**Hand-over after the visit to the army medical trials unit**

They want a remotely driven, tracked rescue robot with two arms, to fetch casualties from places where a medic would be shot at or hurt. Medics will try out the first units themselves, so these must be safe to stand beside and simple to stop. We would build three a year.

What they need:

- **Load:** lift a casualty with kit and carry it on both arms, 227 kg in all. Casualties lie on a stretcher 0.7 m high or on the ground.
- **Own mass:** 181.4 kg with battery, their vehicle's allowance.
- **Size:** pass a 1 m wide opening with empty arms. The operator must also be able to see over a 1.6 m wall through its cameras.
- **Driving:** 14 km/h empty on hard, flat ground, and a 10 degree ramp with the full load.
- **Endurance:** one hour at a mean draw of 1.8 kW. Their chargers and spares are 48 V.
- **Ground and weather:** mud, loose stones, dust and rain.
- **Failure:** if power, the radio link or a supply line fails, the casualty must not drop. A bystander must be able to stop the robot, and then set the casualty down without power.

The arms touch injured people, so nothing sharp or hot may lie where the casualty rests, and the robot must sense when it presses too hard.

We are a small machine and fabrication shop. Three a year carries only simple tooling, and two fitters assemble each robot by hand, so repeated parts and units that can be tested on the bench would help them.

**Design reasoning**

## What 227 kg does to a 181 kg robot

The load outweighs its carrier, so it must ride over the tracks. Each arm takes 113.5 kg, or 1,113 N, about 240 mm along the forearm from the elbow. I size the arm for that load at full forward stretch. The hands only steady the casualty.

| Choice | Option | At the brief's limits | Result |
|---|---|---|---|
| Body | Fixed tracked base | Load 0.35 m ahead of the front axle needs the robot's own centre 227 × 0.35 / 181.4 = 0.44 m behind it; the cameras need a mast | Long, and still needs a lift |
| Body | Two folding legs, tracks on thigh and shin | Kneels under the load, rises to look, though from a mast too | Chosen |
| Arm joints | Motor and strain wave reducer | 382 N m rated, 841 peak, for 8.2 kg with brake; the shoulder needs about 710 | Heavy, and far past its rating |
| Arm joints | Hydraulics | Vane actuator: 790 N m rated, 880 peak, for 2.8 kg, 4.4 kg with brake | Chosen |
| Leg joints | Hydraulic vane | Leaks inside, so needs a brake as well, and hoses across hip and knee | More lines near the ground |
| Leg joints | Motor and strain wave reducer | An 8 N m brake before 160:1 holds 1,280 N m | Chosen |

## Kneeling under the stretcher

Thigh and shin are both 460 mm long. With the knees ahead and the thighs at 30 degrees, the hip is 125 + 460 × sin 30 = 355 mm high. Leaning back 4 degrees, with the upper arms 26 degrees forward, the robot holds level forearms whose tops are at about 640 mm, and shut thumbs at about 685 mm, below the 700 mm stretcher. The load's centre is then about 70 mm behind the knee axle, over the shin tracks.

Standing on its ankle wheels, the robot has its cameras at 125 + 920 + 555 + 222 + 50 = 1,872 mm. It must balance there, so it stands only with empty arms. A stop there would topple it onto a bystander, so it must look out kneeling, from a 0.3 m mast: with thighs at 60 degrees, 125 + 460 × sin 60° + 827 + 300 = 1,650 mm. The mast must fold or slide down, because a fixed one would stand where the raised hands pass when the upper arms roll.

## Torque, axis by axis

Hip, knee and waist are worked out in the kneeling pose above, the arm's axes at their longest levers. At full forward stretch each hip needs 227 × 9.81 × 0.52 / 2 = 579 N m, above its rating but below its peak, so that reach is for short spells.

| Axis | Needed, N m | Rated / peak | Held without power by |
|---|---|---|---|
| Hip | 227 × 9.81 × 0.33 / 2 = 367 | 382 / 841 | brake, 1,280 |
| Knee | 399 kg above it × 9.81 × about 0.2 / 2 = 391 | 382 / 841 | brake, 1,280 |
| Track, on the ramp | 435 × 9.81 × sin 10° × 0.115 / 2 = 43 | 70 / 250 | brake, still to be specified: over 43 / 18.7 = 2.3 at the motor |
| Waist, on the ramp, leaning back 4 degrees | 227 × 9.81 × 0.35 × sin 14° = 189 | 790 / 880 | nothing; can creep |
| Shoulder pitch | 1,113 × 0.575 + about 70 for the arm = 710 | 790 / 880 | brake, 800 |
| Abduction, arm level sideways | 1,113 × 0.637 + about 75 = 785 | 750 / 830 | check valves |
| Upper-arm roll | 1,113 × 0.24 + about 20 = 287 | 310 / 345 | brake, 300 |
| Elbow | the same, 287 | 365 / 405 | check valves |
| Forearm roll | 1,113 × 0.029 = 32, if all the load lay on one edge of the wrist's fork | 150 / 160 | nothing; can creep |
| Wrist | steadies only | 125 / 138 | check valves |

Thumbs and neck carry no payload. Abduction passes its rating with the full load straight out sideways, so the controller must bar that pose, a limit not in the model yet.

The structure follows the same loads:

- **Waist bearing:** at full forward stretch the load's moment is 227 × 9.81 × 0.555 = 1,236 N m, which gives 2 × 1,236 / 0.121 = 20.4 kN, against 50.9 kN static.
- **Shoulder bearings:** 94 mm apart. With the arm forward the outer one takes 1,285 × (1 + 145.5 / 94) = 3.3 kN, and with it straight out sideways 1,285 × (1 + 696 / 94) = 10.8 kN, against 18.3 kN.
- **Upper-arm spindle:** 25 mm across. The payload alone gives it 1,113 × 0.52 = 579 N m, which is 377 MPa in bending, so it is hardened alloy steel, which yields at 650 MPa or more, with a 3 mm fillet at its flange. Fatigue at that fillet is to be worked out before release.

## One joint, one track, four times

Hip and knee share one module. The reducer's own bearing is the joint's bearing, and a track wheel runs round the module's barrel on a 150 mm bearing. In the thigh that fills the wheels' bores, so the track motor sits between the wheels, and the shin repeats the layout. It drives through a 4:1 planetary stage and a 15:70 chain, 18.7:1 in all. At 7,000 rpm the belt runs at 375 rpm × 2π × 0.115 m = 4.5 m/s. Peak torque pulls the chain with 250 / 0.106 = 2.4 kN; an 06B chain breaks at 8.9 kN or more.

Equal links mean that one mould serves all four tracks. The belt's teeth engage the wheels, so mud can't make it slip as it could a smooth belt. Road wheels roll on plain lanes beside the teeth. A metal band and cover keep stones out of each chain.

## Pieces and how they are made

Three robots a year favour cut, turned and milled parts. Only the rubber gets moulds.

| Pieces | Material | Process | What it asks of the shape |
|---|---|---|---|
| Leg plates, 6 mm | 6061-T6 | Laser cut, jig drilled | Flat outlines |
| Joint barrels, shin hubs, track wheels | 6061-T6 | Turned | A barrel's wheel bearing and stator seats in one chucking |
| Tracks | Natural rubber on an aramid band | Pressed and cured | Mould parts on the middle plane |
| Ring sprockets | C45 | Laser cut, hardened | Flat, bolted on |
| Road wheels | Acetal | Turned | Bearing seats bored from both ends |
| Torso frame | S355 | Laser cut, tube sawn, TIG welded | 3 mm sides with saddles for the shoulder tube |
| Shoulder drums | 7075-T6 | Turned, milled | Hexagon broached |
| Arm plates, fingers | 7075-T6 | Laser cut; holes drilled or reamed | Fork plates reamed as pairs |
| Arm sleeves, cranks | 7075-T6 | Milled | Pin bores in line |
| Spindles, pins | 42CrMo4 | Turned, hardened, ground | Round seats |
| Pump block, manifolds | 7075-T6 | Milled, drilled | Straight galleries |
| Backpack cover, pelvis pan | 5052-H32 | Laser cut, bent | Straight bends |
| Head shells; cable ducts | Resin; ASA | Printed | No tooling |

The welded frame is steel because 6061-T6 would lose much of its strength beside the welds.

## Oil, power and lines

The pump gives 6.3 l/min at 210 bar, or 2.2 kW. Fifteen proportional valves and a dump valve sit behind the neck. Between each proportional valve and its manifold, a plate reads both work pressures, from which the controller limits the force on the casualty.

The battery holds 48 V × 40 Ah = 1.92 kWh. Cables cross waist, hip and knee through slip rings. The waist actuator's ports are in its shaft, which turns with the torso, so no hose crosses that joint. Arm hoses hang in free loops behind the shoulders. On the forearms, those to wrist and thumb run in sleeves along the back and one side, off the face that carries the casualty.

Motors, reducers, hydraulic actuators, valves, brakes, bearings, slip rings, battery and computers are bought.

## When something fails

Shoulder, abduction, upper-arm roll, elbow and wrist have a burst valve at each work port. The stop button or a lost heartbeat shuts the valves, empties the accumulator and lets springs close the arm brakes. Red knobs then lower elbows and shoulders by hand, the shoulders only after their brakes' release screws are turned in. The shoulder brakes must grow to 1.5 × 710 = 1,065 N m, the upper arms' to 1.5 × 287 = 431, and waist and forearm roll need their own. Burst valves pass a slow leak, so elbow and abduction cylinders need lock valves with lowering needles on their ports; an elbow then comes down only with its needle and its red knob both open. The plates can't feel a locked cylinder, so these four need pressure sensors on the cylinder's side of the lock valves. Each release screw needs a captive handle.

## Assembly and service

The fitters build joint drives, shins, power unit, electronics, shoulders and arms on the bench. The legs bolt to the pelvis; then come torso base, welded frame and hydraulics, then head, valves and arms. The battery goes in last and slides out forward once the chest plate is off. Changing a track means unbolting that link from the joint above it and removing its inner plate, which is a workshop job.

## Check against the brief

| Target | Verdict |
|---|---|
| 227 kg from a 0.7 m stretcher | To be tested; the knee needs slightly more than its continuous rating, well below peak, so its brake must hold the lifted load |
| 227 kg from the ground | Missed: the load is ahead of the tracks, and tipping limits it to an estimated 120 kg. It needs fold-out props ahead of the tracks, once it weighs 181.4 kg more than (227 − 120 × 181.4 / 208) / (181.4 + 227) = 0.30 of the way to the load's centre; these, and the hips' torque when bent down to the ground, are to be worked out, and until then the controller must keep to a limit set by a tipping test |
| 181.4 kg own mass | Missed: shins 35.4, thighs 67.4, pelvis 11, torso 46, battery 12, arms 35, head 1 = about 208 kg |
| 1 m opening | Met: 812 mm over the legs, about 860 over the arms' leads and about 920 where the left arm's hose loop leans out, arms held straight fore and aft |
| See over 1.6 m | Missed without the mast: the stable kneel gives 1.65 − 0.3 = 1.35 m, and the 1.87 m standing needs balancing, which is untested; the mast's 1.65 m needs none |
| 14 km/h | 16 km/h by gearing; to be tested |
| 10 degree ramp, loaded | Track torque met: 43 of 70 N m leaves 2 × 27 / 0.115 = 470 N for rolling drag, 11% of the weight. Hips' continuous rating missed heading downhill: each needs at least 227 × 9.81 × (0.33 × cos 10° + 0.285 × sin 10°) / 2 = 417 N m, against 382, so their brakes must hold the pose while it drives; stability to be tested |
| One hour at 1.8 kW, 48 V | 48 V met; the hour to be tested: 1.07 h on nominal capacity leaves little for cold or an aged pack |
| Mud, stones, dust, rain | To be tested: ground pressure is 435 × 9.81 / (2 × 0.46 × 0.07) = 66 kPa, and the backpack has open vents and an open cable slot, which must be closed; cooling to be worked out |
| No drop; stop; lower by hand | Stop provided; no drop and lowering by hand missed until the changes above are made: a slow leak lets elbows and abduction sink, the upper-arm brakes have only 13 N m in hand, the waist can creep round on a slope, and the shoulders' release screws need a 5 mm hex key; to be tested under load |
| Safe contact | Force limit, hose sleeves, edges and surface heat to be tested |
| Three a year, simple tooling | Met: moulds only for track and hip tyre |

The mass is the main debt. The thighs, which carry both joint drives, are the first place to save. 26.6 kg must come out, besides what the changes add. The thigh tracks with their wheels and motors are only about 21 kg of it: may they go, and can your vehicle carry the rest?

The model below lacks the larger and added brakes, the lock valves with their sensors, the handles, the mast, the props, the closed backpack and the limit on abduction. These, the tipping test, the torque of the track motors' brakes and the fatigue sum for the upper-arm spindle hold up its release. Also to be worked out are how the mast folds or slides with the head's cables, the brakes' room in shoulder, arm and waist, the lines that open the lock valves, and the handles' length, which follows from the larger brakes' release torque.

design.py (build123d, millimetres) builds the pieces and their assembly, and ends with product, the parts list, where each made piece names the folder of its shop programs. Its other words: bodies: what moves as one, the first standing still; joins: how the copies of a body hold; joints: a tree, each at 0 in the pose drawn; stops: copies that meet at the end of a range; loops: pins that close a linkage; couples: gears, screws, belts and cables; cables: drawn only; order: each copy with the way it comes from, and how far; show: about six seconds of the product at work; yearly: how many are made in a year; spec: the ratings, loads, sizes and flows of such a product; drives: what moves each axis; tools: tool points with their payload; balances: it walks, flies, swims or balances; tolerances: datums, sizes and fits that matter, by piece. Part 1 of 6:

FILE: design.py
import contextlib
import functools
import math
from bisect import bisect
from collections import defaultdict
from itertools import accumulate

from build123d import *


THIGH_SLOPE = 39  # above the floor
LEAN = 4  # of the pelvis, backward
WAIST_TURN = -7
SHOULDER_PITCH = (95, 81)
ABDUCTION = (3, 3)
ARM_ROLL = (8, 15)
ELBOW_BEND = (120, 129)
FOREARM_ROLL = (0, 0)
WRIST_BEND = (-5, 13)
THUMB_OPEN = (8, 8)
HEAD_TILT = -10
TOP_LOOP_LEAN, TOP_LOOP_RISE, ELBOW_LOOP_SAG = (130, 0), (305, 255), (215, 320)  # of the hoses, in mm
SHOULDER_LOOP = (380, 398), (402, 400)  # y, z on the torso

# ---- Ranges from the straight, standing pose ----
HIP_RANGE, KNEE_RANGE, WAIST_RANGE = (-110, 90), (-160, 160), (-135, 135)
PITCH_RANGE, ABDUCTION_RANGE, ROLL_RANGE = (-85, 185), (0, 90), (-90, 90)
ELBOW_RANGE, WRIST_RANGE, THUMB_RANGE = (0, 132), (-60, 60), (0, 90)
PAN_RANGE, TILT_RANGE = (-80, 80), (-20, 20)
PAYLOAD = 227  # kg, on both forearms
# It takes and carries the payload kneeling, knees ahead, with the common centre of mass over the shin tracks. With its knees behind it first leans back 15 degrees.
# A load on the floor lies ahead of the tracks, where only the robot's own weight balances it: the controller lifts no more than 120 kg from there.

# ---- Fits and fasteners. Cap screws are of class 12.9, the others of 10.9; screws and ring nuts are set with threadlocker ----
SLIP, BOND, LEAD_IN = 0.04, 0.06, 0.5
SMALL_DOWEL, LARGE_DOWEL, DOWEL_BOND = (6, 16), (8, 24), 0.03  # ISO 8734; each is bonded into its seat with retaining compound
SLEEVE_DOWEL_BOND = 0.1  # the bought roll actuator sets these two dowels in their seats before the compound cures
PITCH = {3: 0.5, 4: 0.7, 5: 0.8, 6: 1, 8: 1.25}
CLEAR = {3: 3.4, 4: 4.5, 5: 5.5, 6: 6.6, 8: 9}
CAP_HEAD = {3: 5.5, 4: 7, 5: 8.5, 6: 10, 8: 13}  # ISO 4762
BUTTON_HEAD = {3: 5.7, 4: 7.6, 5: 9.5, 6: 10.5, 8: 14}  # ISO 7380
SOCKET = {3: 2.5, 4: 3, 5: 4, 6: 5, 8: 6}
HEX_HEAD, THIN_NUT_H = {6: (10, 4)}, 3  # ISO 4017: flats, height; ISO 4035
SUNK_HEAD = 2.24  # ISO 10642, times the thread
HOSE_PORT, SUPPLY_PORT = (8, 1, 10), (12, 1.5, 12.5)  # thread, pitch, depth
PORT_SEAT = {8: (9.1, 1.6, 12), 10: (11.1, 1.6, 12), 12: (13.8, 2.4, 15), 14: (15.8, 2.4, 15), 16: (17.8, 2.4, 15)}  # the O-ring's cone to ISO 6149-1: mouth, depth, angle
HOSE_D, SUPPLY_D, TRUNK_D, POWER_D, MOTOR_LEAD_D, SIGNAL_D, LEAD_D, BUNDLE_PITCH, BUNDLE_D, LOOP_D, GUARD_D = 8, 10, 9, 8, 6, 4, 3, 8.5, 42, 26, 20

# ---- Legs. A link's frame: x from its upper axis to its lower one, z outboard from the inner plate ----
LINK, WHEEL_R = 460, 125
PLATE_T, THIGH_W, SHIN_W = 6, 141, 100
TRACK_W, TRACK_Z, RIM_R, CARCASS = 70, 7, 113, 6
CLEAT_W, CLEATS_A_RUN, CLEATS_A_WHEEL = 17, 21, 33  # cleats and their rivet heads are moulded with the belt
RIVET_D, RIVET_PITCH, RIVET_RIM = 5, 46, 1
LUG_D, LUG_W, LUGS_A_RUN, LUGS_A_WHEEL, LUG_PLAY, LUG_GROOVE_L = 10, 40, 14, 22, 0.6, 65.5  # the belt's teeth, between two smooth lanes for the road wheels
CORD_R, CORD_T, CORD_W = 115, 1.5, 68  # the cords lie on the teeth's pitch line
GUIDE_OD, GUIDE_ID, GUIDE_T, GUIDE_PLAY = 236, 209, 2.5, 0.5  # a wheel's two flanges
RIM_T, WHEEL_WEB, BEARING_NIP = 7.5, 16, 0.2
WEB_POCKET, WEB_POCKET_PCD, WEB_POCKETS = (11, 11), 194, 3  # diameter, depth; so many between two screws
WHEEL_BEARING = (150, 176, 13)
WHEEL_PCD, WHEEL_SCREWS, CLAMP_ID, CLAMP_OD, CLAMP_T = 188, 6, 170, 198, 8
NUT_THREAD, FINE_PITCH, NUT_OD, NUT_H, SHOULDER_D = 148, 1.5, 164, 9, 157
RELIEF_W, RELIEF_DEPTH = 3, 1.3
CHAIN_PITCH, ROLLER_D, CHAIN_INSIDE, CHAIN_H, CHAIN_W = 9.525, 6.35, 5.72, 8.26, 13.5  # ISO 606 06B-1
RING_TEETH, PINION_TEETH, CHAIN_LINKS, SPROCKET_T, TOOTH_H = 70, 15, 88, 5, 2.4
CHAIN_Z = TRACK_Z + TRACK_W + CLAMP_T + SPROCKET_T / 2
TRACK_MOTOR_D, TRACK_MOTOR_L, TRACK_MOTOR_PCD, TRACK_SHAFT_D, PINION_L, PINION_T = 110, 60, 90, 15, 25, 5.3
CHAIN_TAKE_UP, SKID_R, SKID_NOSE_R, SKID, SKID_LID_T, SKID_HOLE, SKID_SCREW_R, SKID_SCREW_X, STANDOFF_L = (-2, 8), 114.5, 34.5, (3, 16), 2, 177, 94, 165, 40
ROAD_WHEEL_D, ROAD_WHEEL_W, ROAD_WAIST_D, ROAD_BORE, LANE_PLAY = 52, 68, 38, 29, 1.5
ROAD_BEARING, POST_COLLAR, CIRCLIP = (20, 32, 7), 23, (19, 1.2, 4)  # 6804; DIN 471: groove, thickness, lugs
ROAD_Z, POST_Y, POST_PITCH = TRACK_Z + (TRACK_W - ROAD_WHEEL_W) / 2, RIM_R - ROAD_WHEEL_D / 2, 105
POST_THROW, TOMMY_D, TOMMY_Z = 5, 6, 115  # a thigh's posts are eccentrics, drawn at the slack end: half a turn lifts the track by 10
POSTS = [(LINK / 2 + i * POST_PITCH, j * POST_Y) for i in (-1, 0, 1) for j in (-1, 1)]
THIGH_POSTS = [(x, y + math.copysign(POST_THROW, y)) for x, y in POSTS]  # their screws
POST_STEP = (10, 6)  # toward the middle and outward, to the second holes of a thigh's four corner posts: there they lift a long or stretched track by up to 16
SECOND_POSTS = [(x + math.copysign(POST_STEP[0], LINK / 2 - x), y + math.copysign(POST_STEP[1], y)) for x, y in THIGH_POSTS[:2] + THIGH_POSTS[-2:]]
THIGH_BOSS, SHIN_BOSS, LARGE_END_R, SMALL_END_R, SHIN_END_R, WINDOW_R = 15, 13, 90, 72, 100, 9
SHIN_HUB_FLOOR, SHIN_HUB_D, ANKLE_PCD, TENSION_TRAVEL, HUB_HOLE = 9, 124, 72, 8, 50
JACK_BLOCK, JACK_X, JACK_Z, JACK_SCREW_Y, JACK_LENGTH = (16, 40, 15), LINK - 112, 7, 12, 60
TYRE_OD, TYRE_ID, TYRE_W, TYRE_LIP_D, TYRE_LIP, RIM_FLANGE = 246, 206, 50, 172, 9, 5
DRIVE_BOX, DRIVE_HOLES, DRIVE_X = (56, 130, 28), 118, 160
TRACK_DRIVE, TRACK_DRIVE_HOLES, TRACK_TERMINAL, THIGH_DRIVE_X, SHIN_DRIVE_X = (50, 26), 72, (14, 16), 200, 300  # width, height; each lies on a plate, which cools it
THIGH_INNER_WINDOWS = [(x, side * 63, length, 32) for x, length in ((212, 40), (308, 72)) for side in (-1, 1)]  # x, y, length, width; the ribs between them carry the track motor
CABLE_SLOT = (116, 0, 72, 32)  # the hip's cables lie in it, where the folded shin passes
THIGH_OUTER_WINDOWS = [CABLE_SLOT] + [window for side in (-1, 1) for window in ((188, side * 51, 68, 50), (294, side * 49, 112, 54))]
SHIN_INNER_WINDOWS = [(x, side * 63, 42, 32) for x in (156, 244) for side in (-1, 1)] + [(360, side * 36, 56, 52) for side in (-1, 1)]  # a rib on each side of the track motor
SHIN_OUTER_WINDOWS = [(x, side * 46, 56, 52) for x in (140, 216, 292) for side in (-1, 1)]
SHIN_END_HOLE, SHIN_END_PCD = 20, 168
DUCT_L, DUCT_W, DUCT_H, DUCT_WALL, DUCT_FOOT, DUCT_ROOT_R, DUCT_ANGLE = 212, 20, 13, 3, 5, 32, 14  # over the shin's power cable
DUCT_SCREWS = [(x, side * y) for x, y in ((0, 36), (183, 13)) for side in (-1, 1)]

# ---- Hip and knee drive. Its frame: z = 0 on the reducer's seat, the output looks up ----
REDUCER_OD, REDUCER_FLANGE, REDUCER_PCD, REDUCER_SCREWS = 175, 14, 158, 12
REDUCER_BODY, REDUCER_DEPTH, OUTPUT_Z, OUTPUT_D, OUTPUT_PCD = 140, 40, 30, 118, 88
INPUT_D, INPUT_PCD, INPUT_Z, HOLLOW_D, HOLLOW_BORE, REDUCER_RATIO = 64, 55, -48, 55, 46, 160
STATOR_OD, STATOR_ID, STACK, WINDING, AIR_GAP, ROTOR_BORE, STATOR_TOP = 115, 87, 25, 6.5, 0.6, 72, -54
BARREL_L, BARREL_FLANGE, BARREL_WAIST = THIGH_W - REDUCER_FLANGE, 17, 148
BARREL_SEAT = TRACK_Z + TRACK_W - WHEEL_BEARING[2] - REDUCER_FLANGE
END_D, END_PCD, END_SCREWS = 136, 126, 6
HUB_BORE, HUB_END_D, HUB_FLATS, HUB_FLOOR, HUB_END_Z = 63, 70, 66, 4, -124
BRAKE_OD, BRAKE_L, BRAKE_PCD, CAP_ROOM_D, CAP_WALL, CAP_T, CAP_OD = 96, 29, 86, 78, 12, 5, 142
CAP_Z = -BARREL_L - PLATE_T
LEAD_R, READER_LEAD_R, LEAD_HOLE, LEAD_SEAL, CAP_HOLE, CAP_SEAL_T, READER_PCD, READER_T = 52.5, 33, 7, (9, 4), 52, 4, 62, 7
TUBE_OD, TUBE_ID, TUBE_COLLAR, TUBE_SPIGOT = 42, 36, (60, 2), (56, 12)
ENCODER_RING_T, MOTOR_RING_ID, JOINT_RING_OD = 4, 54, 50
CAPSULE_D, CAPSULE_L, CAPSULE_COLLAR, CAPSULE_FLANGE, CAPSULE_PCD = 34, 110, 14, 3, 86  # the slip ring in the cable tube

# ---- Pelvis and waist. Frame: on the hip axis, z up ----
PELVIS_W, PELVIS_DEPTH, PELVIS_FLOOR, PELVIS_CHAMFER, CHEEK_T, PAN_T = 216, 170, -60, 26, 12, 2
DECK_Z, DECK_T, DECK_W, DECK_FRONT, DECK_BACK, DECK_SCREW_Y = 72, 20, 222, -112, 88, (-66, -24, 24, 66)
DRAIN_D, DRAIN_X, DRAIN_DROP = 4, (-78, 0, 78), 10  # the holes under the pan's front; below its edge
PAN_SCREW_Z, IMU_AT, IMU_BOX, IMU_HOLES = (-22, 45), (66, 28), (26, 40, 14), 32
BRACE_AT, BRACE_T, BRACE_WEB, BRACE_EAR, BRACE_SCREW_PITCH = (69, -17), 15, 12, (14, 46), 30
SLEW_BORE, SLEW_OD, SLEW_W, SLEW_SPLIT, SLEW_INNER_PCD, SLEW_OUTER_PCD, SLEW_SCREWS, SLEW_SEAT = 80, 165, 22, 121, 97, 148, 10, 3
SLEW_PLAY = 0.15
SLEW_Z = DECK_Z + DECK_T - SLEW_SEAT
WAIST_HUB_D, WAIST_PILOT_D, BASE_Z, BASE_T = 110, 60, 139, 12
VANE_D, VANE_L, VANE_FLANGE, VANE_PCD, VANE_SCREWS, VANE_PILOT = 124, 74, (145, 10), 136, 10, (125, 3)
VANE_CHAMBER, VANE_SHAFT, VANE_W, VANE_HEX, VANE_STUB, VANE_BORE = 96, 50, 50, 41, (5, 25), 30
VANE_PORT_Z, VANE_PLUG_R, VANE_PORT_ANGLE, WAIST_VANE_ANGLE, WAIST_SHAFT_ANGLE = (-60, -22), 54, 36, 72, 60
WAIST_BORE, WAIST_PORT_R, WAIST_HUB_BORE, RISER_L = 22, 16.5, 52, 57  # a socket wrench passes the hub's bore
PANCAKE_D, PANCAKE_L, PANCAKE_ROTOR, PANCAKE_PCD, PANCAKE_HEX = 90, 46, 60, 108, (27, 12)  # the waist's slip ring; its rotor's hexagon: flats, length

# ---- Torso, in the same frame ----
TORSO_INSIDE, SIDE_T, TORSO_FRONT, TORSO_BACK, BACK_PLATE_Y, BACK_PLATE_T, BACK_PLATE_Z = 190, 3, -95, 216, 91, 2, (188, 470)
SHOULDER_Y, SHOULDER_Z, BARREL_D, BARREL_T, SADDLE_ANGLE = 20, 555, 160, 3, 20
CHEST_SLOPE, CHEST_W, CHEST_L, CHEST_T, CHEST_GAP, CHEST_FOOT = 5, 202, 344, 2.5, 10, -4
FRONT_ALONG = (336, 398)  # the frame's front, from the chest plate up to the barrel
TIE, TIE_HOLE, TIE_SCREW_X, TIE_ALONG = (30, 15), 9, 70, (28, 327)
BEARER_Y, BEARER_Z, BATTERY_PLAY = (-16, 72), 190, 1.5
BATTERY_BOX, BATTERY_LUG, BATTERY_HANDLE, BATTERY_LEAD_IN = (TORSO_INSIDE - 2 * BATTERY_PLAY, 128, 260), (20, 3, 13), (120, 36, 16), 6
BATTERY_Y = BEARER_Y[0] + TIE_HOLE - TIE[0] - BATTERY_LUG[1] + BATTERY_BOX[1] / 2
BASE_SCREW_Y, PANEL_SCREW_X = (-78, -22, 34, 90, 146, 202), 70
BASE_WINDOWS = [(side * 42, 138, 66, 118) for side in (-1, 1)]
SIDE_WINDOWS = [[(-66, 215), (52, 420), (20, 420), (-62, 278)], [(-59, 312), (3, 420), (-50, 420)], [(112, 166), (200, 166), (200, 300), (112, 300)], [(112, 386), (200, 386), (200, 505), (112, 505)]]
SIDE_TOP, SIDE_PORT_HOLE = 603, 28
SADDLE_PLAY, HOSE_NOTCH = 0.4, (120, 586, 12)  # behind the barrel the saddle rises to the side's top; the notch there for the return hose: y, z, radius
BLOCK, BLOCK_Y, BLOCK_Z, BLOCK_SCREW_Y, BLOCK_PANEL_X, BLOCK_PANEL_Z = (TORSO_INSIDE - 0.2, 120, 40), 156, 314, 48, 56, 8
BLOCK_WAY, BLOCK_WAY_D = (56, -44), 24
PUMP_X, GALLERY_Y, PUMP_OUTLET_X, RELIEF_X, SENSOR_X, ACCUMULATOR_X, RETURN_X, SPILL_X = -30, 22, -16, 0, 30, 62, -59, 10
PUMP_BOX, PUMP_SCREWS, PUMP_MOTOR_D, PUMP_MOTOR_L, PUMP_MOTOR_HOLES, COUPLING_D = (44, 60, 50), ((-14, 20), (14, -20)), 88, 130, 76, 24
PUMP_SHAFT_D, PUMP_KEY, COUPLING = 10, 3, (20, 28)  # key to DIN 6885; the coupling's diameter and length
TANK_D, TANK_WALL, TANK_FLOOR, TANK_L, TANK_FLANGE, TANK_FLATS, TANK_PCD = 110, 2.5, 6, 140, (134, 6), 118, 122
TANK_RING, TANK_GROOVE = (108, 2), (2.5, 1.5)  # O-ring: bore, cord; its groove: width, depth
BELLOWS_D, BELLOWS_H, BELLOWS_STEM = 100, 41, 10  # drawn half extended
LEVEL_GAUGE = (8, 16, 84)  # thickness, width, length
ACCUMULATOR_D, ACCUMULATOR_L, FILTER_D, FILTER_L = 62, 118, 40, 96
COOLER_BOX, COOLER_Z, COOLER_HOLES, COOLER_PORT_Y = (116, 116, 44), 432, 102, 39
BANK, BANK_Y, BANK_Z, SECTIONS, SECTION_PITCH = (72, 192, 28), 224, 575, 8, 20
BANK_GALLERY_X, BANK_PORT_X, BANK_SCREW_X, BANK_FIX_Y, FEED_D = 11, 22, 31, (-80, -20), 3
VALVE_BOX, VALVE_FOOT, SENSING_T, SENSING_LUG = (52, 18, 40), 8, 10, (6, 8)
KNOB, KNOB_STEM, KNOB_DROP = (16, 12), (8, 15), 30  # diameter, length; below the valve's face
SECTION_Y = [(k - (SECTIONS - 1) / 2) * SECTION_PITCH for k in range(SECTIONS)]

# ---- Backpack. Frame: on the torso's back, y up from the base, z rearward; what it holds is ----
PANEL, PANEL_SLOT = (188, 348, 5), (0, 31, 130, 28)
GUARD_T, GUARD_LIP, GUARD_LAP = 3, 3, 5
PACK_W, PACK_DEPTH, PACK_T, PACK_CORNER, PACK_SEAM = 196, 116, 1.5, 5, 0.2
PACK_BOTTOM, PACK_TOP = -2, PANEL[1] + 3 + PACK_T
ENTRY, ENTRY_Y, ENTRY_SCREW_X, ENTRY_SINK = (182, 12, 45), PANEL[1] + 2, 85, 5  # the split cable entry on the panel's upper edge, over which the cover's notch slides
PACK_POST_D, PACK_POSTS = 10, [(-84, 30), (84, 30), (-84, 183), (84, 183)]
PACK_NOTCH, STOP_AT, STOP_HOLE, FAN_AT, FAN, FAN_HOLES, AERIAL_Z = (ENTRY[0] + 1, PANEL[2] + ENTRY[2] + 0.5), (52, 140), 22.3, (-40, 236), (60, 15), 50, 96
KEY_AT, CHARGE_AT, KEY_THREAD, CHARGE_THREAD, KEY_DEPTH, CHARGE_DEPTH = (-52, 140), (0, 140), 19, 20, 24, 20
RESET_AT, RESET_THREAD, RESET_DEPTH = (52, 195), 16, 30
VENT, VENT_PITCH, VENT_Y = (120, 5), 11, 62
CONTACTOR_AT, BUS_AT, CONVERTER_AT, PUMP_DRIVE_AT = (-66, 82), (0, 82), (66, 82), (-27, 146)
CONTACTOR_HOLES, BUS_HOLES, CONVERTER_HOLES, COMPUTER_HOLES, BUS_TERMINALS_X = 52, 52, 52, 72, 23
COMPUTER_AT, COMPUTER_BOX = [(-68, 232), (-22, 232)], (40, 80, 80)
VALVE_BOARD_AT, VALVE_BOARD, STOP_BOARD_AT, STOP_BOARD = [(-47, 312), (47, 312)], (88, 68), (47, 232), (88, 80)
BOARD_T, BOARD_EDGE, BOARD_HOLE, BOARD_CORNER, BOARD_SPACER = 1.6, 4, 3.2, 2, 6
ENCODER_SOCKETS, VALVE_SOCKETS = [((k - 3) * 10, 29.5) for k in range(7)], [((k - 3.5) * 9, 21.5) for k in range(SECTIONS)]  # from the board's middle
SUPPLY_SOCKET, SENSOR_SOCKET, FAN_SOCKET, PLATE_SOCKET = (0, -27.5), (-16, -29.5), (16, -29.5), (-28, -29.5)
STOP_SOCKETS = {"left valves": (-12, 33), "right valves": (12, 33), "neck": (-28, 33), "computer": (-27, -35), "contactor": (-38.5, 6), "supply": (0, -33), "drives": (-37, 20), "button": (16, -35), "reset": (29, -35)}
ENCODER_ROW, VALVE_ROW = 26, 35  # where the entry is split and the leads lie, from the panel's face
LEAD_WAYS = {**{name: (x, ENCODER_ROW) for name, x in (("pump", 0), ("neck supply", 10), ("sensor", -22), ("cooler", 72), ("left plates", -72), ("right plates", 22))},
             **{f"head {n}": (x, VALVE_ROW) for n, x in enumerate((-9, 9, -3, 3))}}

# ---- Shoulder. Frame: in the barrel's middle, z outboard, x up when the arm hangs ----
BARREL_END, END_RING_L, END_RING_OD, END_RING_SPIGOT = 205, 18, 166, 4
CARTRIDGE_Z, CARTRIDGE_D, CARTRIDGE_WAIST, CARTRIDGE_FLANGE, CARTRIDGE_PCD, CARTRIDGE_SCREWS = 77, 146, 132, (168, 6), 156, 8
DRUM_BEARING, DRUM_INNER_SEAT, DRUM_THREAD, DRUM_NUT_OD, DRUM_BORE, DRUM_MOUTH = (100, 125, 13), 104, 98, 114, 88, 104
DRUM_OUTER_SEAT = BARREL_END + CARTRIDGE_FLANGE[1]
DRUM_FLOOR = CARTRIDGE_Z + VANE_STUB[1]
HOLD_Z, HOLD_HUB, HOLD_PORT_Z, HOLD_SCREW_Z, HOLD_DOWEL_Z = 136, (108, 158), 147, 171, 189  # the brake between the drum's bearings; its hub: diameter, inboard end
DRUM_KEY, DRUM_KEY_Z, KEY_SEAT, HOLD_DOWEL_DEPTH = (6, 32), 178, 3.5, 6  # DIN 6885 A: width, length
CONE_BASE, CONE_FOOT, CONE_TIP, CONE_D, CONE_TIP_D = 213, 228, 252, 145, 120
YOKE_GAP, YOKE_T, YOKE_FOOT, YOKE_KNEE, YOKE_SCREW_X, YOKE_SINK, PIVOT_BOSS = 52, 12, 61, -10, 53, 8, 16
YOKE_SEAT = YOKE_GAP + 2 * YOKE_T + 0.4
YOKE_DOWELS = [(side * 41, 237) for side in (-1, 1)]  # x, z
PIVOT, ARM_Z = (62, 291), 350  # x, z
ABDUCTION_BASE, ABDUCTION_CRANK = (-24, 118), (-3, 278)  # x, z; the cylinder's lever is 63 with the arm down and 31 with it level
ANCHOR_H, ANCHOR_BACK, ANCHOR_FLAT, ANCHOR_SCREWS, ANCHOR_SINK, EYE_W, EYE_GAP = 28, 36, 8, [(0, -33), (0, 33)], 9, 18, 19
BARREL_PORT_HOLE, BARREL_LEAD_HOLE, GROMMET_LIP, EXTENSION_D, EXTENSION_L = 20, 12, 1.5, 8, 28  # a socket wrench passes the ports' holes

# ---- Arms. Frames: z up the limb, y to its back ----
UPPER_ARM, FOREARM, HAND = 335, 385, 215
SLEEVE_TOP, SLEEVE_D, BAND_D, BAND_H, EAR_W, EAR_ROOT, EAR_SLOT_END, EAR_FILLET = 35, 84, 92, 30, 49.4, -43, -50, 10
GREASE_Z, GREASE_SEAT = -6, (15, 2)
ROLL_D, ROLL_L, ROLL_SHAFT, ROLL_HEX, ROLL_PILOT = 70, 68, 28, 19, 3
ARM_ROLL_L, ROLL_DISCS_Z = 78, 9  # the upper arm's actuator has a brake under its vane
ARM_VANE, FOREARM_VANE = dict(d=76, length=ARM_ROLL_L, pcd=66, chamber=56, floor=16, width=56), dict(d=ROLL_D, length=ROLL_L, pcd=58, chamber=46, floor=11, width=46)
HOUSING_L, TAPER, TAPER_CUP, HOUSING_BORE, TAPER_TOP, TAPER_BOTTOM = 100, (25, 47, 15), 11.5, 41, -18, -98
SPINDLE_TOP, SPINDLE_END_D, SPINDLE_FLANGE_Z, SPINDLE_D, SPINDLE_FLANGE, SPINDLE_HEAD = 17, 22, -102, 66, 4, 20
SPINDLE_FILLET, SPINDLE_RING_D = 3, 38
FELT_ID, FELT_OD, FELT_T = 49, 59, 3  # squeezed to 2
ARM_GAP, ARM_PLATE_T, WRIST_PLATE_T, HEAD_DOWEL_Y = 46, 8, 6, (-15, 15)
PLATE_TOP = SPINDLE_FLANGE_Z - SPINDLE_FLANGE  # below the housing's top
ARM_FRONT, ARM_FRONT_END, ELBOW_BOSS = -26, -240, 21
SPINE_T, SPINE_Y, SPINE_Z, SPINE_DOWEL_Z, SPINE_SCREW_Z = 20, -15, (-95, -255), (-107, -243), (-127, -175, -223)
LARGE_PIN, ELBOW_AXLE, SMALL_PIN, BUSH_FLANGE = 16, 15, 12, 1
ELBOW_CRANK, ELBOW_CRANK_ANGLE, ELBOW_BASE = 43, 63, (26, -138)
CRANK_T, CRANK_GAP, CRANK_FOOT, CRANK_SCREW_Y, CRANK_BRIDGE = 12, 19.4, 22, 13, 12  # a crank floats 0.3 a side between the bushes
CRANK_W, CRANK_DOWEL_DEPTH = CRANK_GAP + 2 * CRANK_T, 7
ROD_PIN_L, ROD_PIN_GROOVE, LOCK_SCREW_L = 43, (4.5, 1), 6  # the groove for a set screw: width, depth
ELBOW_FLANGE_Z, ELBOW_FLANGE_T, ELBOW_SINK = -56, 16, 9
FOREARM_HOUSING_Z = ELBOW_FLANGE_Z - ELBOW_FLANGE_T - ROLL_L
WRIST_CRANK, WRIST_CRANK_ANGLE, WRIST_BASE, WRIST_BOSS = 28, -14, (48, -259), 17
ABDUCTION_CYLINDER = dict(bore=40, rod=16, od=46, stroke=90, closed=160, start=24, end=145, pin=LARGE_PIN, eye=28)
LARGE_CYLINDER = dict(bore=38, rod=16, od=44, stroke=82, closed=158, start=24, end=140, pin=LARGE_PIN, eye=28)
SMALL_CYLINDER = dict(bore=25, rod=12, od=32, stroke=52, closed=108, start=16, end=91, pin=SMALL_PIN, eye=22, rib=(4, 15))
PORT_X, PORT_BOSS, PORT_BACK, PORT_BOSS_L = 8, 12, 11, 16
PALM_Z, PALM_T, PALM_W, PALM_FRONT, PALM_BACK, PALM_FOOT, PALM_SCREW_Y = -62, 12, 110, -16, 34, 15, 8
FINGER_T, FINGER_TIP, FINGER_WINDOW, RIB_X, RIB_T, RIB_END, RIB_SCREW_Y = 8, 29, 15, 28, 8, -186, 22
FINGER_SCREWS, RIB_SCREW_Z, FINGER_ROOT = (8, 46), (-96, -136), -32
SOLE_W, SOLE_T, SOLE_SCREWS, SOLE_SINK, PALM_SINK, PALM_CORNER = 54, 8, [(x, y) for x in (-21, 21) for y in (4, 27)], 4.4, 6.5, 3  # each finger's rib stands on a sole of its own
THUMB_AT, THUMB_L, THUMB_T, THUMB_HEX, THUMB_BOSS, THUMB_WASHER_T = (-45, -42), 120, 12, 12, 15, 1.2  # y, z
THUMB_KNUCKLE, THUMB_TIP = (-24, -70, 9), (12, -THUMB_L, 6)  # y, z, radius: a hook that closes round a rung
THUMB_VANE_D, THUMB_VANE_L, THUMB_VANE_X, THUMB_FOOT_HOLES = 40, 53, 8, (28, 40)
THUMB_PORT_X, THUMB_PORT_RISE = (37, 54), 19  # the ports look to the back of the hand, past the finger's root, so no hose lies under the load
ENCODER_D, ENCODER_H, ENCODER_TAB, ENCODER_HOLES = 28, 13, 23, 12
E_CLIP = {LARGE_PIN: (12, 23.4, 1.3), ELBOW_AXLE: (12, 23.4, 1.3), SMALL_PIN: (9, 18.8, 1.1)}  # DIN 6799: groove, outside, thickness
PIN_HEAD = 3

# ---- Neck and head. The head's frame lies on the tilt axis ----
BRIDGE_W, BRIDGE_Y, BRIDGE_TOP, BRIDGE_T = 92, (-54, 22), 125, 3  # from the barrel's axis
FOOT_W, FOOT_X, FOOT_ARC = 28, 48, (43, 69)  # the pads in front of the bridge; degrees from the top
STRIP_W, STRIP_T, STRIP_X, STRIP_ARC = 60, 2, 150, (84, 96)  # the strips on the barrel's front
SERVO_BOX, SERVO_NOSE, HORN_D, HORN_H, HORN_PCD, SERVO_SCREWS = (40, 61, 41), 13, 26, 9, 18, [(x, y) for x in (-15, 15) for y in (-22, -42)]
FORK_W, FORK_T, FORK_BEND, FORK_END, TILT_Z = 30, 6, 10, 12, 222
HEAD_ROWS = [(-64, -97, 97, -82, 98, (2.4, 2.8), 0), (-4, -98, 98, -83, 97, (2.5, 2.8), 0), (18, -98, 98, -85, 91, (2.8, 2.8), 0),
             (44, -97, 97, -86, 81, (3.3, 2.8), 0), (72, -94, 94, -85, 78, (3.5, 2.8), 0), (120, -92, 92, -84, 77, (3.4, 2.8), 0)]
HEAD_ENDS = dict(start=(50, "flat"), end=(38, "flat"))
HEAD_WALL, NECK_HOLE, EYE_X, EYE_Z, EYE_D, CAMERA_L = 2.5, (80, 92), 40, 50, (52, 48), 52
EAR_AT, EAR_D, EAR_T, EAR_HOLLOW = (76, 106), 44, 24, 20
NOSE_AT, NOSE_R, NOSE_L, NOSE_BLEND = (-71, -10), 30, 96, 20  # y, z
BAR_T, BAR_BOSSES, BAR_BACK_SCREWS, CAMERA_HOLES = 4, [(x, z) for x in (-70, 70) for z in (20, 80)], [(-46, 88), (46, 88), (-54, 14), (54, 14)], 32
BAR, BAR_Z, BOSS_D, BACK_SCREW_Y, AUDIO_BOX, AUDIO_Z, AUDIO_HOLES = (158, 90), 52, 11, 56, (46, 18, 16), 86, 34
SERVO_SIDE_SCREWS = [(y, z) for y in (-20, -42) for z in (-11, -30)]

UP, DOWN = (0, 0, 1), (0, 0, -1)
ON_FLOOR = (Align.CENTER, Align.CENTER, Align.MIN)
HANGING = (Align.CENTER, Align.CENTER, Align.MAX)
ALU, ALU_HARD, ALU_SHEET, STEEL, ALLOY = "aluminium 6061-T6", "aluminium 7075-T6", "aluminium 5052-H32", "structural steel S355", "alloy steel 42CrMo4"
TAN, PALE, BRIGHT, DARK = "#b5a283 paint", "#d8cfbd paint", "#c4c4c0 anodised aluminium", "#3b3a38 anodised aluminium"


# ======================================== Features ========================================

PIECES, MAKERS, _features = {}, {}, []


def piece(name, **entry):
    """Lists a piece. Its function keeps the holes, threads and turned sections that it is built with, as .features."""
    def listed(build):
        @functools.cache
        @functools.wraps(build)
        def make():
            _features.clear()
            shape = build()
            make.features = list(_features)
            return shape
        PIECES[name], MAKERS[name] = entry, make
        return make
    return listed


def made(name, material, finish, **more):
    return piece(name, folder=name.lower().replace(" ", "_"), material=material, finish=finish, **more)


def bought(name, sold_as, material, finish, grams, **more):
    return piece(name, bought=sold_as, material=material, finish=finish, grams=grams, **more)


def facing(at, way):
    return Plane(origin=at, z_dir=way).location


def spots(points, z=0, way=UP):
    return [facing((x, y, z), way) for x, y in points]


def polar(radius, angle):
    return radius * math.cos(math.radians(angle)), radius * math.sin(math.radians(angle))


def circle_of(pcd, count, start=0, x=0):
    return [(x + u, v) for u, v in (polar(pcd / 2, start + k * 360 / count) for k in range(count))]


def corners(width, height, at=(0, 0)):
    return [(at[0] + i * width / 2, at[1] + j * height / 2) for i in (-1, 1) for j in (-1, 1)]


def pair(pitch, at=(0, 0)):
    return [(at[0], at[1] + j * pitch / 2) for j in (-1, 1)]


def face_of(points, plane=Plane.XY):
    return plane * Face(Wire.make_polygon(points))


def hull(*discs):
    """The outline of a band laid round discs (x, y, radius), listed anticlockwise; a radius of 0 is a corner."""
    normals, edges = [], []
    for (x, y, r), (u, v, s) in zip(discs, discs[1:] + discs[:1]):
        normals.append(math.degrees(math.atan2(v - y, u - x) - math.acos((r - s) / math.hypot(u - x, v - y))))
    rim = lambda disc, angle: Vector(disc[:2]) + Vector(polar(disc[2], angle))
    for k, disc in enumerate(discs):
        start, end = normals[k - 1], normals[k]
        if disc[2]:
            edges.append(Edge.make_three_point_arc(rim(disc, start), rim(disc, start + (end - start) % 360 / 2), rim(disc, end)))
        edges.append(Edge.make_line(rim(disc, end), rim(discs[(k + 1) % len(discs)], end)))
    return Face(Wire(edges))


def turned(*points, mode=Mode.ADD):
    """Revolves the half section (diameter, z) about z; a third number chamfers that corner."""
    section = []
    for before, (d, z, *edge), after in zip(points[-1:] + points[:-1], points, points[1:] + points[:1]):
        here = Vector(d / 2, z)
        section += [here + (Vector(p[0] / 2, p[1]) - here).normalized() * edge[0] for p in (before, after)] if edge else [here]
    _features.append(dict(kind="section", points=[(round(p.X, 4), round(p.Y, 4)) for p in section]))
    revolve(face_of(section, Plane.XZ), Axis.Z, mode=mode)


def groove(floor_d, top_d, z0, z1):
    _features.append(dict(kind="groove", d=floor_d, top=top_d, z=sorted((z0, z1))))
    revolve(face_of([(floor_d / 2, z0), (top_d / 2 + 1, z0), (top_d / 2 + 1, z1), (floor_d / 2, z1)], Plane.XZ), Axis.Z, mode=Mode.SUBTRACT)


def thread(d, pitch, z0, z1, male=True):
    _features.append(dict(kind="thread", d=d, pitch=pitch, z=(z0, z1), male=male))


def _holes(places, section, **hole):
    for place in places:
        _features.append(dict(kind="hole", at=place.position, along=-Plane(place).z_dir, **hole))
    tool = Solid.revolve(face_of([(0, 0), *((d / 2, -z) for d, z in section)], Plane.XZ), 360, Axis.Z)
    with Locations(places):
        add(tool, mode=Mode.SUBTRACT)


def _drill_point(d, depth, through):
    return [(d, depth), (0, depth + (0 if through else 0.3 * d))]


def drilled(places, d, depth, through=True, ream=False):
    _holes(places, [(d, 0), *_drill_point(d, depth, through)], d=d, depth=depth, through=through, ream=ream)


def reamed(places, d, depth, through=True):
    drilled(places, d, depth, through, ream=True)


def clearance(places, screw, depth):
    drilled(places, CLEAR[screw], depth)


def counterbored(places, screw, depth, sink):
    d, head = CLEAR[screw], CAP_HEAD[screw] + 1
    _holes(places, [(head, 0), (head, sink), (d, sink), *_drill_point(d, depth, True)], d=d, depth=depth, through=True, bore=(head, sink))


def countersunk(places, screw, depth):
    d, head = CLEAR[screw], SUNK_HEAD * screw
    _holes(places, [(head, 0), (d, (head - d) / 2), *_drill_point(d, depth, True)], d=d, depth=depth, through=True, sink=head)


def tapped(places, d, depth, pitch=None, through=False, drill=None, seat=None, cone=None):
    """A thread of that depth; a blind one is drilled two pitches deeper, or to drill. seat: the diameter and depth of a recess at its mouth; cone: the diameters and depths of a tapered one."""
    pitch = pitch or PITCH[d]
    core, drill = round(d - pitch + 0.001, 1), depth if through else drill or depth + 2 * pitch
    mouth = cone or ([(seat[0], 0), seat, (d, seat[1])] if seat else [(d, 0)])
    section = [*mouth, *_drill_point(d, depth, True)] if through else [*mouth, (d, depth), (core, depth), *_drill_point(core, drill, False)]
    _holes(places, section, d=core, depth=drill, through=through, tap=d, pitch=pitch, tap_depth=depth, **{key: value for key, value in (("seat", seat), ("cone", cone)) if value})


def port(places, size, drill=None):
    """An ISO 6149-1 port: the cone that leads the O-ring in and squeezes it by a fifth, 45 degrees down to the thread, and the thread."""
    d, pitch, depth = size
    mouth, seat, angle = PORT_SEAT[d]
    foot = mouth - 2 * seat * math.tan(math.radians(angle))
    tapped(places, d, depth, pitch, drill=drill, cone=((mouth, 0), (foot, seat), (d, seat + (foot - d) / 2)))


def hexagon(flats, z0, z1, mode=Mode.ADD):
    extrude(Plane.XY.offset(z0) * Face(Wire.make_polygon(circle_of(flats / math.cos(math.pi / 6), 6))), z1 - z0, dir=UP, mode=mode)


def windows(rows, depth):
    for x, y, length, width in rows:
        extrude(hull(*((x + i * (length / 2 - WINDOW_R), y + j * (width / 2 - WINDOW_R), WINDOW_R) for i, j in ((1, -1), (1, 1), (-1, 1), (-1, -1)))), depth, dir=UP, mode=Mode.SUBTRACT)


def slots(points, screw, travel, depth):
    for x, y in points:
        extrude(hull((x - travel / 2, y, CLEAR[screw] / 2), (x + travel / 2, y, CLEAR[screw] / 2)), depth, dir=UP, mode=Mode.SUBTRACT)


def bent_section(points, thickness, radius):
    """A sheet's cross section: points is its outside, which turns left at each bend; radius is the inner one."""
    line = [Vector(p) for p in points]
    ways = [(b - a).normalized() for a, b in zip(line, line[1:])]
    left = [Vector(-w.Y, w.X) for w in ways]
    inner = [p + (m + n) * (thickness / (1 + m.dot(n))) for p, m, n in zip(line, left[:1] + left, left + left[-1:])]
    face = face_of(line + inner[::-1])
    for bends, r in ((line[1:-1], radius + thickness), (inner[1:-1], radius)):
        face = face.fillet_2d(r, [v for v in face.vertices() if any((Vector(v) - p).length < 1e-6 for p in bends)])
    return face


# ======================================== Hip and knee drive ========================================

REDUCER = "strain wave reducer, hollow high-torque unit 40 (SHG-40-160-2UH-LW), 160 to 1, 382 N m, peak 841 N m, bore 46"
JOINT_MOTOR = "frameless brushless motor, stator 115 x 25, rotor bore 72, 48 V, 4.3 N m, peak 13 N m, with Hall sensors"
BRAKE = "spring-applied hollow-shaft brake 8 N m, 24 V, 96 x 29"  # 1280 N m at the joint
DUAL_ENCODER = "dual magnetic ring encoder 63 and 50, absolute 18 bit, 5 V"


def flange_holes(x=0):
    return circle_of(REDUCER_PCD, REDUCER_SCREWS, x=x)


def end_holes(x=0):
    return circle_of(END_PCD, END_SCREWS, 30, x)


OUTPUT_HOLES, INPUT_HOLES = circle_of(OUTPUT_PCD, REDUCER_SCREWS), circle_of(INPUT_PCD, 6)
BRAKE_HOLES, READER_HOLES = circle_of(BRAKE_PCD, 3, 60), pair(READER_PCD)
LEAD_HOLES = [polar(LEAD_R, angle) for angle in (0, 180)]
READER_LEAD = polar(READER_LEAD_R, 0)


@bought("Reducer housing", REDUCER, "alloy steel", "grey steel", 4150)
def make_reducer_housing():
    with BuildPart() as housing:
        turned((HOLLOW_D + 1, -REDUCER_DEPTH), (REDUCER_BODY, -REDUCER_DEPTH, 0.8), (REDUCER_BODY, 0), (REDUCER_OD, 0), (REDUCER_OD, REDUCER_FLANGE), (REDUCER_BODY, REDUCER_FLANGE),
               (REDUCER_BODY, OUTPUT_Z - 1, 0.8), (OUTPUT_D + 1, OUTPUT_Z - 1), (OUTPUT_D + 1, 2), (HOLLOW_D + 1, 2))
        clearance(spots(flange_holes(), REDUCER_FLANGE), 6, REDUCER_FLANGE)
    return housing.part


@bought("Reducer output", REDUCER, "bearing steel", "bright steel", 1380)
def make_reducer_output():
    seat = OUTPUT_Z - TUBE_COLLAR[1]
    with BuildPart() as output:
        turned((HOLLOW_D + 1, 2.3), (OUTPUT_D, 2.3), (OUTPUT_D, OUTPUT_Z, LEAD_IN), (TUBE_COLLAR[0], OUTPUT_Z), (TUBE_COLLAR[0], seat), (HOLLOW_D + 1, seat))
        tapped(spots(OUTPUT_HOLES, OUTPUT_Z), 6, 12)
    return output.part


@bought("Reducer input shaft", REDUCER, "alloy steel", "bright steel", 620)
def make_reducer_input_shaft():
    top, collar = OUTPUT_Z - 3, -REDUCER_DEPTH - 0.4
    with BuildPart() as shaft:
        turned((HOLLOW_BORE, INPUT_Z), (INPUT_D, INPUT_Z), (INPUT_D, collar), (HOLLOW_D, collar), (HOLLOW_D, top), (HOLLOW_BORE, top))
        tapped(spots(INPUT_HOLES, INPUT_Z, DOWN), 4, 7, through=True)
    return shaft.part


@bought("Motor stack", JOINT_MOTOR, "laminated silicon steel", "steel", 549)
def make_motor_stack():
    with BuildPart() as stack:
        turned((STATOR_ID, 0), (STATOR_OD, 0), (STATOR_OD, -STACK), (STATOR_ID, -STACK))
        with PolarLocations(STATOR_ID / 2, 24):
            Box(2.4, 1.2, STACK, align=HANGING, mode=Mode.SUBTRACT)
    return stack.part


@bought("Motor windings", JOINT_MOTOR, "copper, potted", "copper", 375)
def make_motor_windings():
    inner, outer = STATOR_ID + 2.6, STATOR_OD - 5.6
    with BuildPart() as windings:
        for root, tip in ((0, WINDING), (-STACK, -STACK - WINDING)):
            turned((inner, root), (outer, root), (outer, tip, 2), (inner, tip, 2))
    return windings.part


@bought("Motor rotor", JOINT_MOTOR, "steel ring with neodymium magnets", "nickel", 367)
def make_motor_rotor():
    outer = STATOR_ID - 2 * AIR_GAP
    with BuildPart() as rotor:
        turned((ROTOR_BORE, 2), (outer, 2), (outer, -STACK - 2), (ROTOR_BORE, -STACK - 2))
    return rotor.part


@made("Joint barrel", ALU, DARK)
def make_joint_barrel():
    bore, _, width = WHEEL_BEARING
    seat_end, thread_end = -BARREL_SEAT - width + 0.5, -BARREL_SEAT - width - NUT_H - 2
    with BuildPart() as barrel:
        turned((REDUCER_BODY, 0, LEAD_IN), (REDUCER_OD, 0, LEAD_IN), (REDUCER_OD, -BARREL_FLANGE, LEAD_IN), (SHOULDER_D, -BARREL_FLANGE), (SHOULDER_D, -BARREL_SEAT), (bore, -BARREL_SEAT),
               (bore, seat_end, LEAD_IN), (NUT_THREAD, seat_end), (NUT_THREAD, thread_end, 1.2), (END_D, thread_end), (END_D, -BARREL_L, LEAD_IN), (STATOR_OD + BOND, -BARREL_L, LEAD_IN),
               (STATOR_OD + BOND, STATOR_TOP), (STATOR_OD - 3.5, STATOR_TOP), (STATOR_OD - 3.5, -REDUCER_DEPTH - 2), (REDUCER_BODY, -REDUCER_DEPTH - 2))
        groove(BARREL_WAIST, SHOULDER_D, -BARREL_FLANGE - 1, -REDUCER_DEPTH + 1)
        groove(NUT_THREAD - 2 * RELIEF_DEPTH, NUT_THREAD, seat_end, seat_end - RELIEF_W)
        thread(NUT_THREAD, FINE_PITCH, thread_end, seat_end - RELIEF_W)
        tapped(spots(flange_holes()), 6, 12)
        tapped(spots(end_holes(), -BARREL_L, DOWN), 5, 12)
    return barrel.part


@made("Rotor hub", ALU, BRIGHT)
def make_rotor_hub():
    top, shoulder, seat = INPUT_Z + 4, STATOR_TOP + 2, ROTOR_BORE - BOND
    flats_z = CAP_Z + CAP_WALL + BRAKE_L
    with BuildPart() as hub:
        turned((INPUT_D + SLIP, top, LEAD_IN), (ROTOR_BORE + 6, top, LEAD_IN), (ROTOR_BORE + 6, shoulder), (seat, shoulder), (seat, shoulder - STACK - 6, LEAD_IN), (HUB_END_D, shoulder - STACK - 6),
               (HUB_END_D, HUB_END_Z, LEAD_IN), (HUB_BORE, HUB_END_Z, LEAD_IN), (HUB_BORE, INPUT_Z - HUB_FLOOR), (HOLLOW_BORE, INPUT_Z - HUB_FLOOR), (HOLLOW_BORE, INPUT_Z), (INPUT_D + SLIP, INPUT_Z))
        with Locations(*[(0, side * (HUB_FLATS / 2 + 5), flats_z) for side in (-1, 1)]):  # flats that drive the brake's disc
            Box(HUB_END_D, 10, flats_z - HUB_END_Z, align=HANGING, mode=Mode.SUBTRACT)
        clearance(spots(INPUT_HOLES, INPUT_Z), 4, HUB_FLOOR)
    return hub.part


@bought("Brake body", BRAKE, "steel", "blackened steel", 760)
def make_brake_body():
    bore, room = HUB_END_D + 2, BRAKE_PCD - 5
    with BuildPart() as body:
        turned((bore, 0), (BRAKE_OD, 0), (BRAKE_OD, BRAKE_L, LEAD_IN), (bore, BRAKE_L), (bore, BRAKE_L - 3), (room, BRAKE_L - 3), (room, BRAKE_L - 9), (bore, BRAKE_L - 9))
        clearance(spots(BRAKE_HOLES, BRAKE_L), 3, BRAKE_L)
    return body.part


@bought("Brake disc", BRAKE, "friction lining on steel", "brown", 45)
def make_brake_disc():
    with BuildPart() as disc:
        with BuildSketch(Plane.XY.offset(BRAKE_L - 8.8)):
            Circle(HUB_END_D / 2 + 0.05)
            Rectangle(BRAKE_OD, HUB_FLATS + 0.1, mode=Mode.INTERSECT)
        bore = extrude(amount=5.6, mode=Mode.PRIVATE)
        with Locations((0, 0, BRAKE_L - 8.8)):
            Cylinder(BRAKE_PCD / 2 - 3, 5.6, align=ON_FLOOR)
        add(bore, mode=Mode.SUBTRACT)
    return disc.part

@made("Joint cap", ALU, DARK)
def make_joint_cap():
    pilot = STATOR_OD - SLIP
    with BuildPart() as cap:
        turned((CAP_HOLE, -CAP_T, LEAD_IN), (CAP_OD, -CAP_T, 1), (CAP_OD, 0), (pilot, 0), (pilot, PLATE_T + 3, LEAD_IN), (BRAKE_OD, PLATE_T + 3), (BRAKE_OD, CAP_WALL), (CAP_ROOM_D, CAP_WALL, LEAD_IN), (CAP_ROOM_D, 0), (CAP_HOLE, 0))
        countersunk(spots(end_holes(), -CAP_T, DOWN), 5, CAP_T)
        countersunk(spots(READER_HOLES, -CAP_T, DOWN), 3, CAP_T)
        tapped(spots(BRAKE_HOLES, CAP_WALL), 3, 8)
        tapped(spots(pair(CAPSULE_PCD), -CAP_T, DOWN), 3, 7)
        for points, depth in ((LEAD_HOLES, CAP_T + PLATE_T + 3), ([READER_LEAD], CAP_T)):  # the leads' holes, with the seats of their seals
            section = [(LEAD_SEAL[0], 0), LEAD_SEAL, (LEAD_HOLE, LEAD_SEAL[1]), *_drill_point(LEAD_HOLE, depth, True)]
            _holes(spots(points, -CAP_T, DOWN), section, d=LEAD_HOLE, depth=depth, through=True, bore=LEAD_SEAL)
    return cap.part


@bought("Cap seal", "rotary shaft seal 42 x 52 x 4, NBR, rubber outside", "rubber NBR", "black rubber", 5)
def make_cap_seal():
    with BuildPart() as seal:
        turned((TUBE_OD + 2, -CAP_SEAL_T), (CAP_HOLE, -CAP_SEAL_T), (CAP_HOLE, 0), (CAP_HOLE - 3, 0), (CAP_HOLE - 3, -2.5), (TUBE_OD + 3, -2.5), (TUBE_OD + 2, -0.5), (TUBE_OD, -1), (TUBE_OD, -2))
    return seal.part


def lead_seal(bore):
    d, length = LEAD_SEAL
    with BuildPart() as seal:
        turned((bore, -length), (d, -length), (d, 0), (d + 2, 0), (d + 2, 1.5, 0.5), (bore, 1.5))
    return seal.part


@bought("Motor lead seal", "push-in cable seal for a 9 mm bore, cable 6 mm", "rubber NBR", "black rubber", 0.3)
def make_motor_lead_seal():
    return lead_seal(MOTOR_LEAD_D)


@bought("Lead seal", "push-in cable seal for a 9 mm bore, cable 3 mm", "rubber NBR", "black rubber", 0.4)
def make_lead_seal():
    return lead_seal(LEAD_D)


@made("Cable tube", ALU, BRIGHT)
def make_cable_tube():
    collar, spigot, top = TUBE_COLLAR[0] - BOND, TUBE_SPIGOT[0] - BOND, OUTPUT_Z + TUBE_SPIGOT[1]
    with BuildPart() as tube:
        turned((TUBE_ID, top, 1), (spigot, top, LEAD_IN), (spigot, OUTPUT_Z), (collar, OUTPUT_Z), (collar, OUTPUT_Z - TUBE_COLLAR[1]), (TUBE_OD, OUTPUT_Z - TUBE_COLLAR[1]), (TUBE_OD, CAP_Z - CAP_T, 1), (TUBE_ID, CAP_Z - CAP_T, 1))
    return tube.part


CAPSULE = "capsule slip ring 34 x 110, 2 x 90 A, peak 150 A, and six signal rings for the safe 24 V and CAN, sealed, with a rubber drive collar"


@bought("Joint slip ring", CAPSULE, "aluminium case", "black anodised aluminium", 150)
def make_joint_slip_ring():
    length, ear = CAPSULE_L - CAPSULE_COLLAR, CAPSULE_PCD / 2
    with BuildPart() as case:
        extrude(hull((0, -ear, 5), (0.1, 0, CAPSULE_D / 2 + 1), (0, ear, 5), (-0.1, 0, CAPSULE_D / 2 + 1)), CAPSULE_FLANGE, dir=DOWN)
        Cylinder(CAP_HOLE / 2, 0.5, align=HANGING, mode=Mode.SUBTRACT)  # clear of the tube's end
        turned((0, -1), (CAPSULE_D, -1), (CAPSULE_D, length, 1), (CAPSULE_D / 2 + 0.2, length), (CAPSULE_D / 2 + 0.2, 4), (0, 4))
        clearance(spots(pair(CAPSULE_PCD)), 3, CAPSULE_FLANGE)
    return case.part


@bought("Joint slip ring rotor", CAPSULE, "plastic with silver rings", "black plastic", 70)
def make_joint_slip_ring_rotor():
    collar = CAPSULE_L - CAPSULE_COLLAR + 0.3
    with BuildPart() as rotor:
        turned((0, 4.2), (CAPSULE_D / 2, 4.2), (CAPSULE_D / 2, collar), (TUBE_ID, collar), (TUBE_ID, CAPSULE_L, 1), (0, CAPSULE_L))
    return rotor.part


@bought("Motor encoder ring", DUAL_ENCODER, "magnetised steel", "blackened steel", 25)
def make_motor_encoder_ring():
    with BuildPart() as ring:
        turned((MOTOR_RING_ID, 0), (HUB_BORE - BOND, 0), (HUB_BORE - BOND, ENCODER_RING_T), (MOTOR_RING_ID, ENCODER_RING_T))
    return ring.part


@bought("Joint encoder ring", DUAL_ENCODER, "magnetised steel", "blackened steel", 18)
def make_joint_encoder_ring():
    with BuildPart() as ring:
        turned((TUBE_OD + BOND, 0), (JOINT_RING_OD, 0), (JOINT_RING_OD, ENCODER_RING_T), (TUBE_OD + BOND, ENCODER_RING_T))
    return ring.part


@bought("Encoder reader", DUAL_ENCODER, "potted board", "green plastic", 35)
def make_encoder_reader():
    with BuildPart() as reader:
        turned((TUBE_OD + 1, 0), (CAP_ROOM_D - 4, 0), (CAP_ROOM_D - 4, READER_T), (TUBE_OD + 1, READER_T))
        tapped(spots(READER_HOLES, 0, DOWN), 3, READER_T, through=True)
    return reader.part


@bought("Servo drive", "servo drive, two axes or one of twice the current, 48 V, 2 x 45 A peak, 150 A feed-through studs, CAN, own 24 V brake outputs, safe stop 1", "aluminium case", "black paint", 260)
def make_servo_drive():
    length, width, height = DRIVE_BOX
    with BuildPart() as drive:
        Box(length, width, 4, align=ON_FLOOR)
        Box(length, DRIVE_HOLES - 12, height - 6, align=ON_FLOOR)
        with GridLocations(28, 34, 2, 3):  # plugs
            Box(16, 26, height, align=ON_FLOOR)
        clearance(spots(pair(DRIVE_HOLES), 4), 4, 4)
    return drive.part


# ======================================== Wheels and tracks ========================================

WHEEL_HOLES = circle_of(WHEEL_PCD, WHEEL_SCREWS)
GUIDE_HOLES = circle_of(2 * RIM_R - RIM_T, LUGS_A_WHEEL // 2, 90 + 180 / LUGS_A_WHEEL)
# A track's motor is wound for the top speed: 0.075 N m/A turns 7500 rpm on 48 V. Its drive steps the rail's 37 A up to the current that the torque needs.
TRACK_MOTOR = "brushless pancake gear motor 110 mm, 48 V, 1.5 kW, 0.075 N m/A, 56 A, peak 200 A, top speed 7000 rpm, planetary 4 to 1, 16 N m, peak 57 N m, with encoder and spring-applied brake"


def pitch_radius(teeth):
    return CHAIN_PITCH / 2 / math.sin(math.pi / teeth)


def chain_layout():
    """The distance between the sprockets at which the chain closes, the slope of its runs, and a run's length in pitches."""
    step, centres = pitch_radius(RING_TEETH) - pitch_radius(PINION_TEETH), LINK / 2
    for _ in range(30):
        slope = math.asin(step / centres)
        run = (CHAIN_LINKS - RING_TEETH * (0.5 + slope / math.pi) - PINION_TEETH * (0.5 - slope / math.pi)) / 2
        centres = math.hypot(run * CHAIN_PITCH, step)
    return centres, math.degrees(slope), run


CHAIN_CENTRES, CHAIN_SLOPE, CHAIN_RUN = chain_layout()
RING_PHASE = 90 - CHAIN_SLOPE
PINION_PHASE = RING_PHASE - (math.ceil(CHAIN_RUN) - CHAIN_RUN) * 360 / PINION_TEETH


def motor_holes(x):
    return circle_of(TRACK_MOTOR_PCD, 4, 45, x)


def bearing_ring(size, outer):
    """A ring of a sealed ball bearing; the row of balls goes with the inner one."""
    bore, od, width = size
    middle, ball, land = (bore + od) / 2, (od - bore) / 4, (od - bore) * 0.3
    with BuildPart() as ring:
        if outer:
            turned((bore + 2 * land + 0.6, 0), (od, 0, LEAD_IN), (od, width, LEAD_IN), (bore + 2 * land + 0.6, width))
        else:
            turned((bore, 0, LEAD_IN), (bore + land, 0), (bore + land, 1), (bore + 2 * land, 1), (bore + 2 * land, width - 1), (bore + land, width - 1), (bore + land, width), (bore, width, LEAD_IN))
        race = ball / 2 + 0.2 * outer
        revolve(face_of([(middle / 2 + u, width / 2 + v) for u, v in circle_of(2 * race, 8, 22.5)], Plane.XZ), Axis.Z, mode=Mode.SUBTRACT if outer else Mode.ADD)
    return ring.part


@bought("Wheel bearing outer ring", "thin section bearing 150 x 176 x 13, four-point, sealed, 23 kN", "bearing steel", "ground steel", 211)
def make_wheel_bearing_outer_ring():
    return bearing_ring(WHEEL_BEARING, True)


@bought("Wheel bearing inner ring", "thin section bearing 150 x 176 x 13, four-point, sealed, 23 kN", "bearing steel", "ground steel", 253)
def make_wheel_bearing_inner_ring():
    return bearing_ring(WHEEL_BEARING, False)


def ring_nut(size, od, face_d):
    with BuildPart() as nut:
        turned((size, 0), (face_d, 0), (face_d, 1), (od, 1), (od, NUT_H, LEAD_IN), (size, NUT_H))
        thread(size, FINE_PITCH, NUT_H, 0, male=False)
        drilled(spots(circle_of((size + od) / 2, 4), NUT_H), 4, 4, through=False)  # for a pin spanner
    return nut.part


@made("Wheel nut", ALU, DARK)
def make_wheel_nut():
    return ring_nut(NUT_THREAD, NUT_OD, SHOULDER_D)
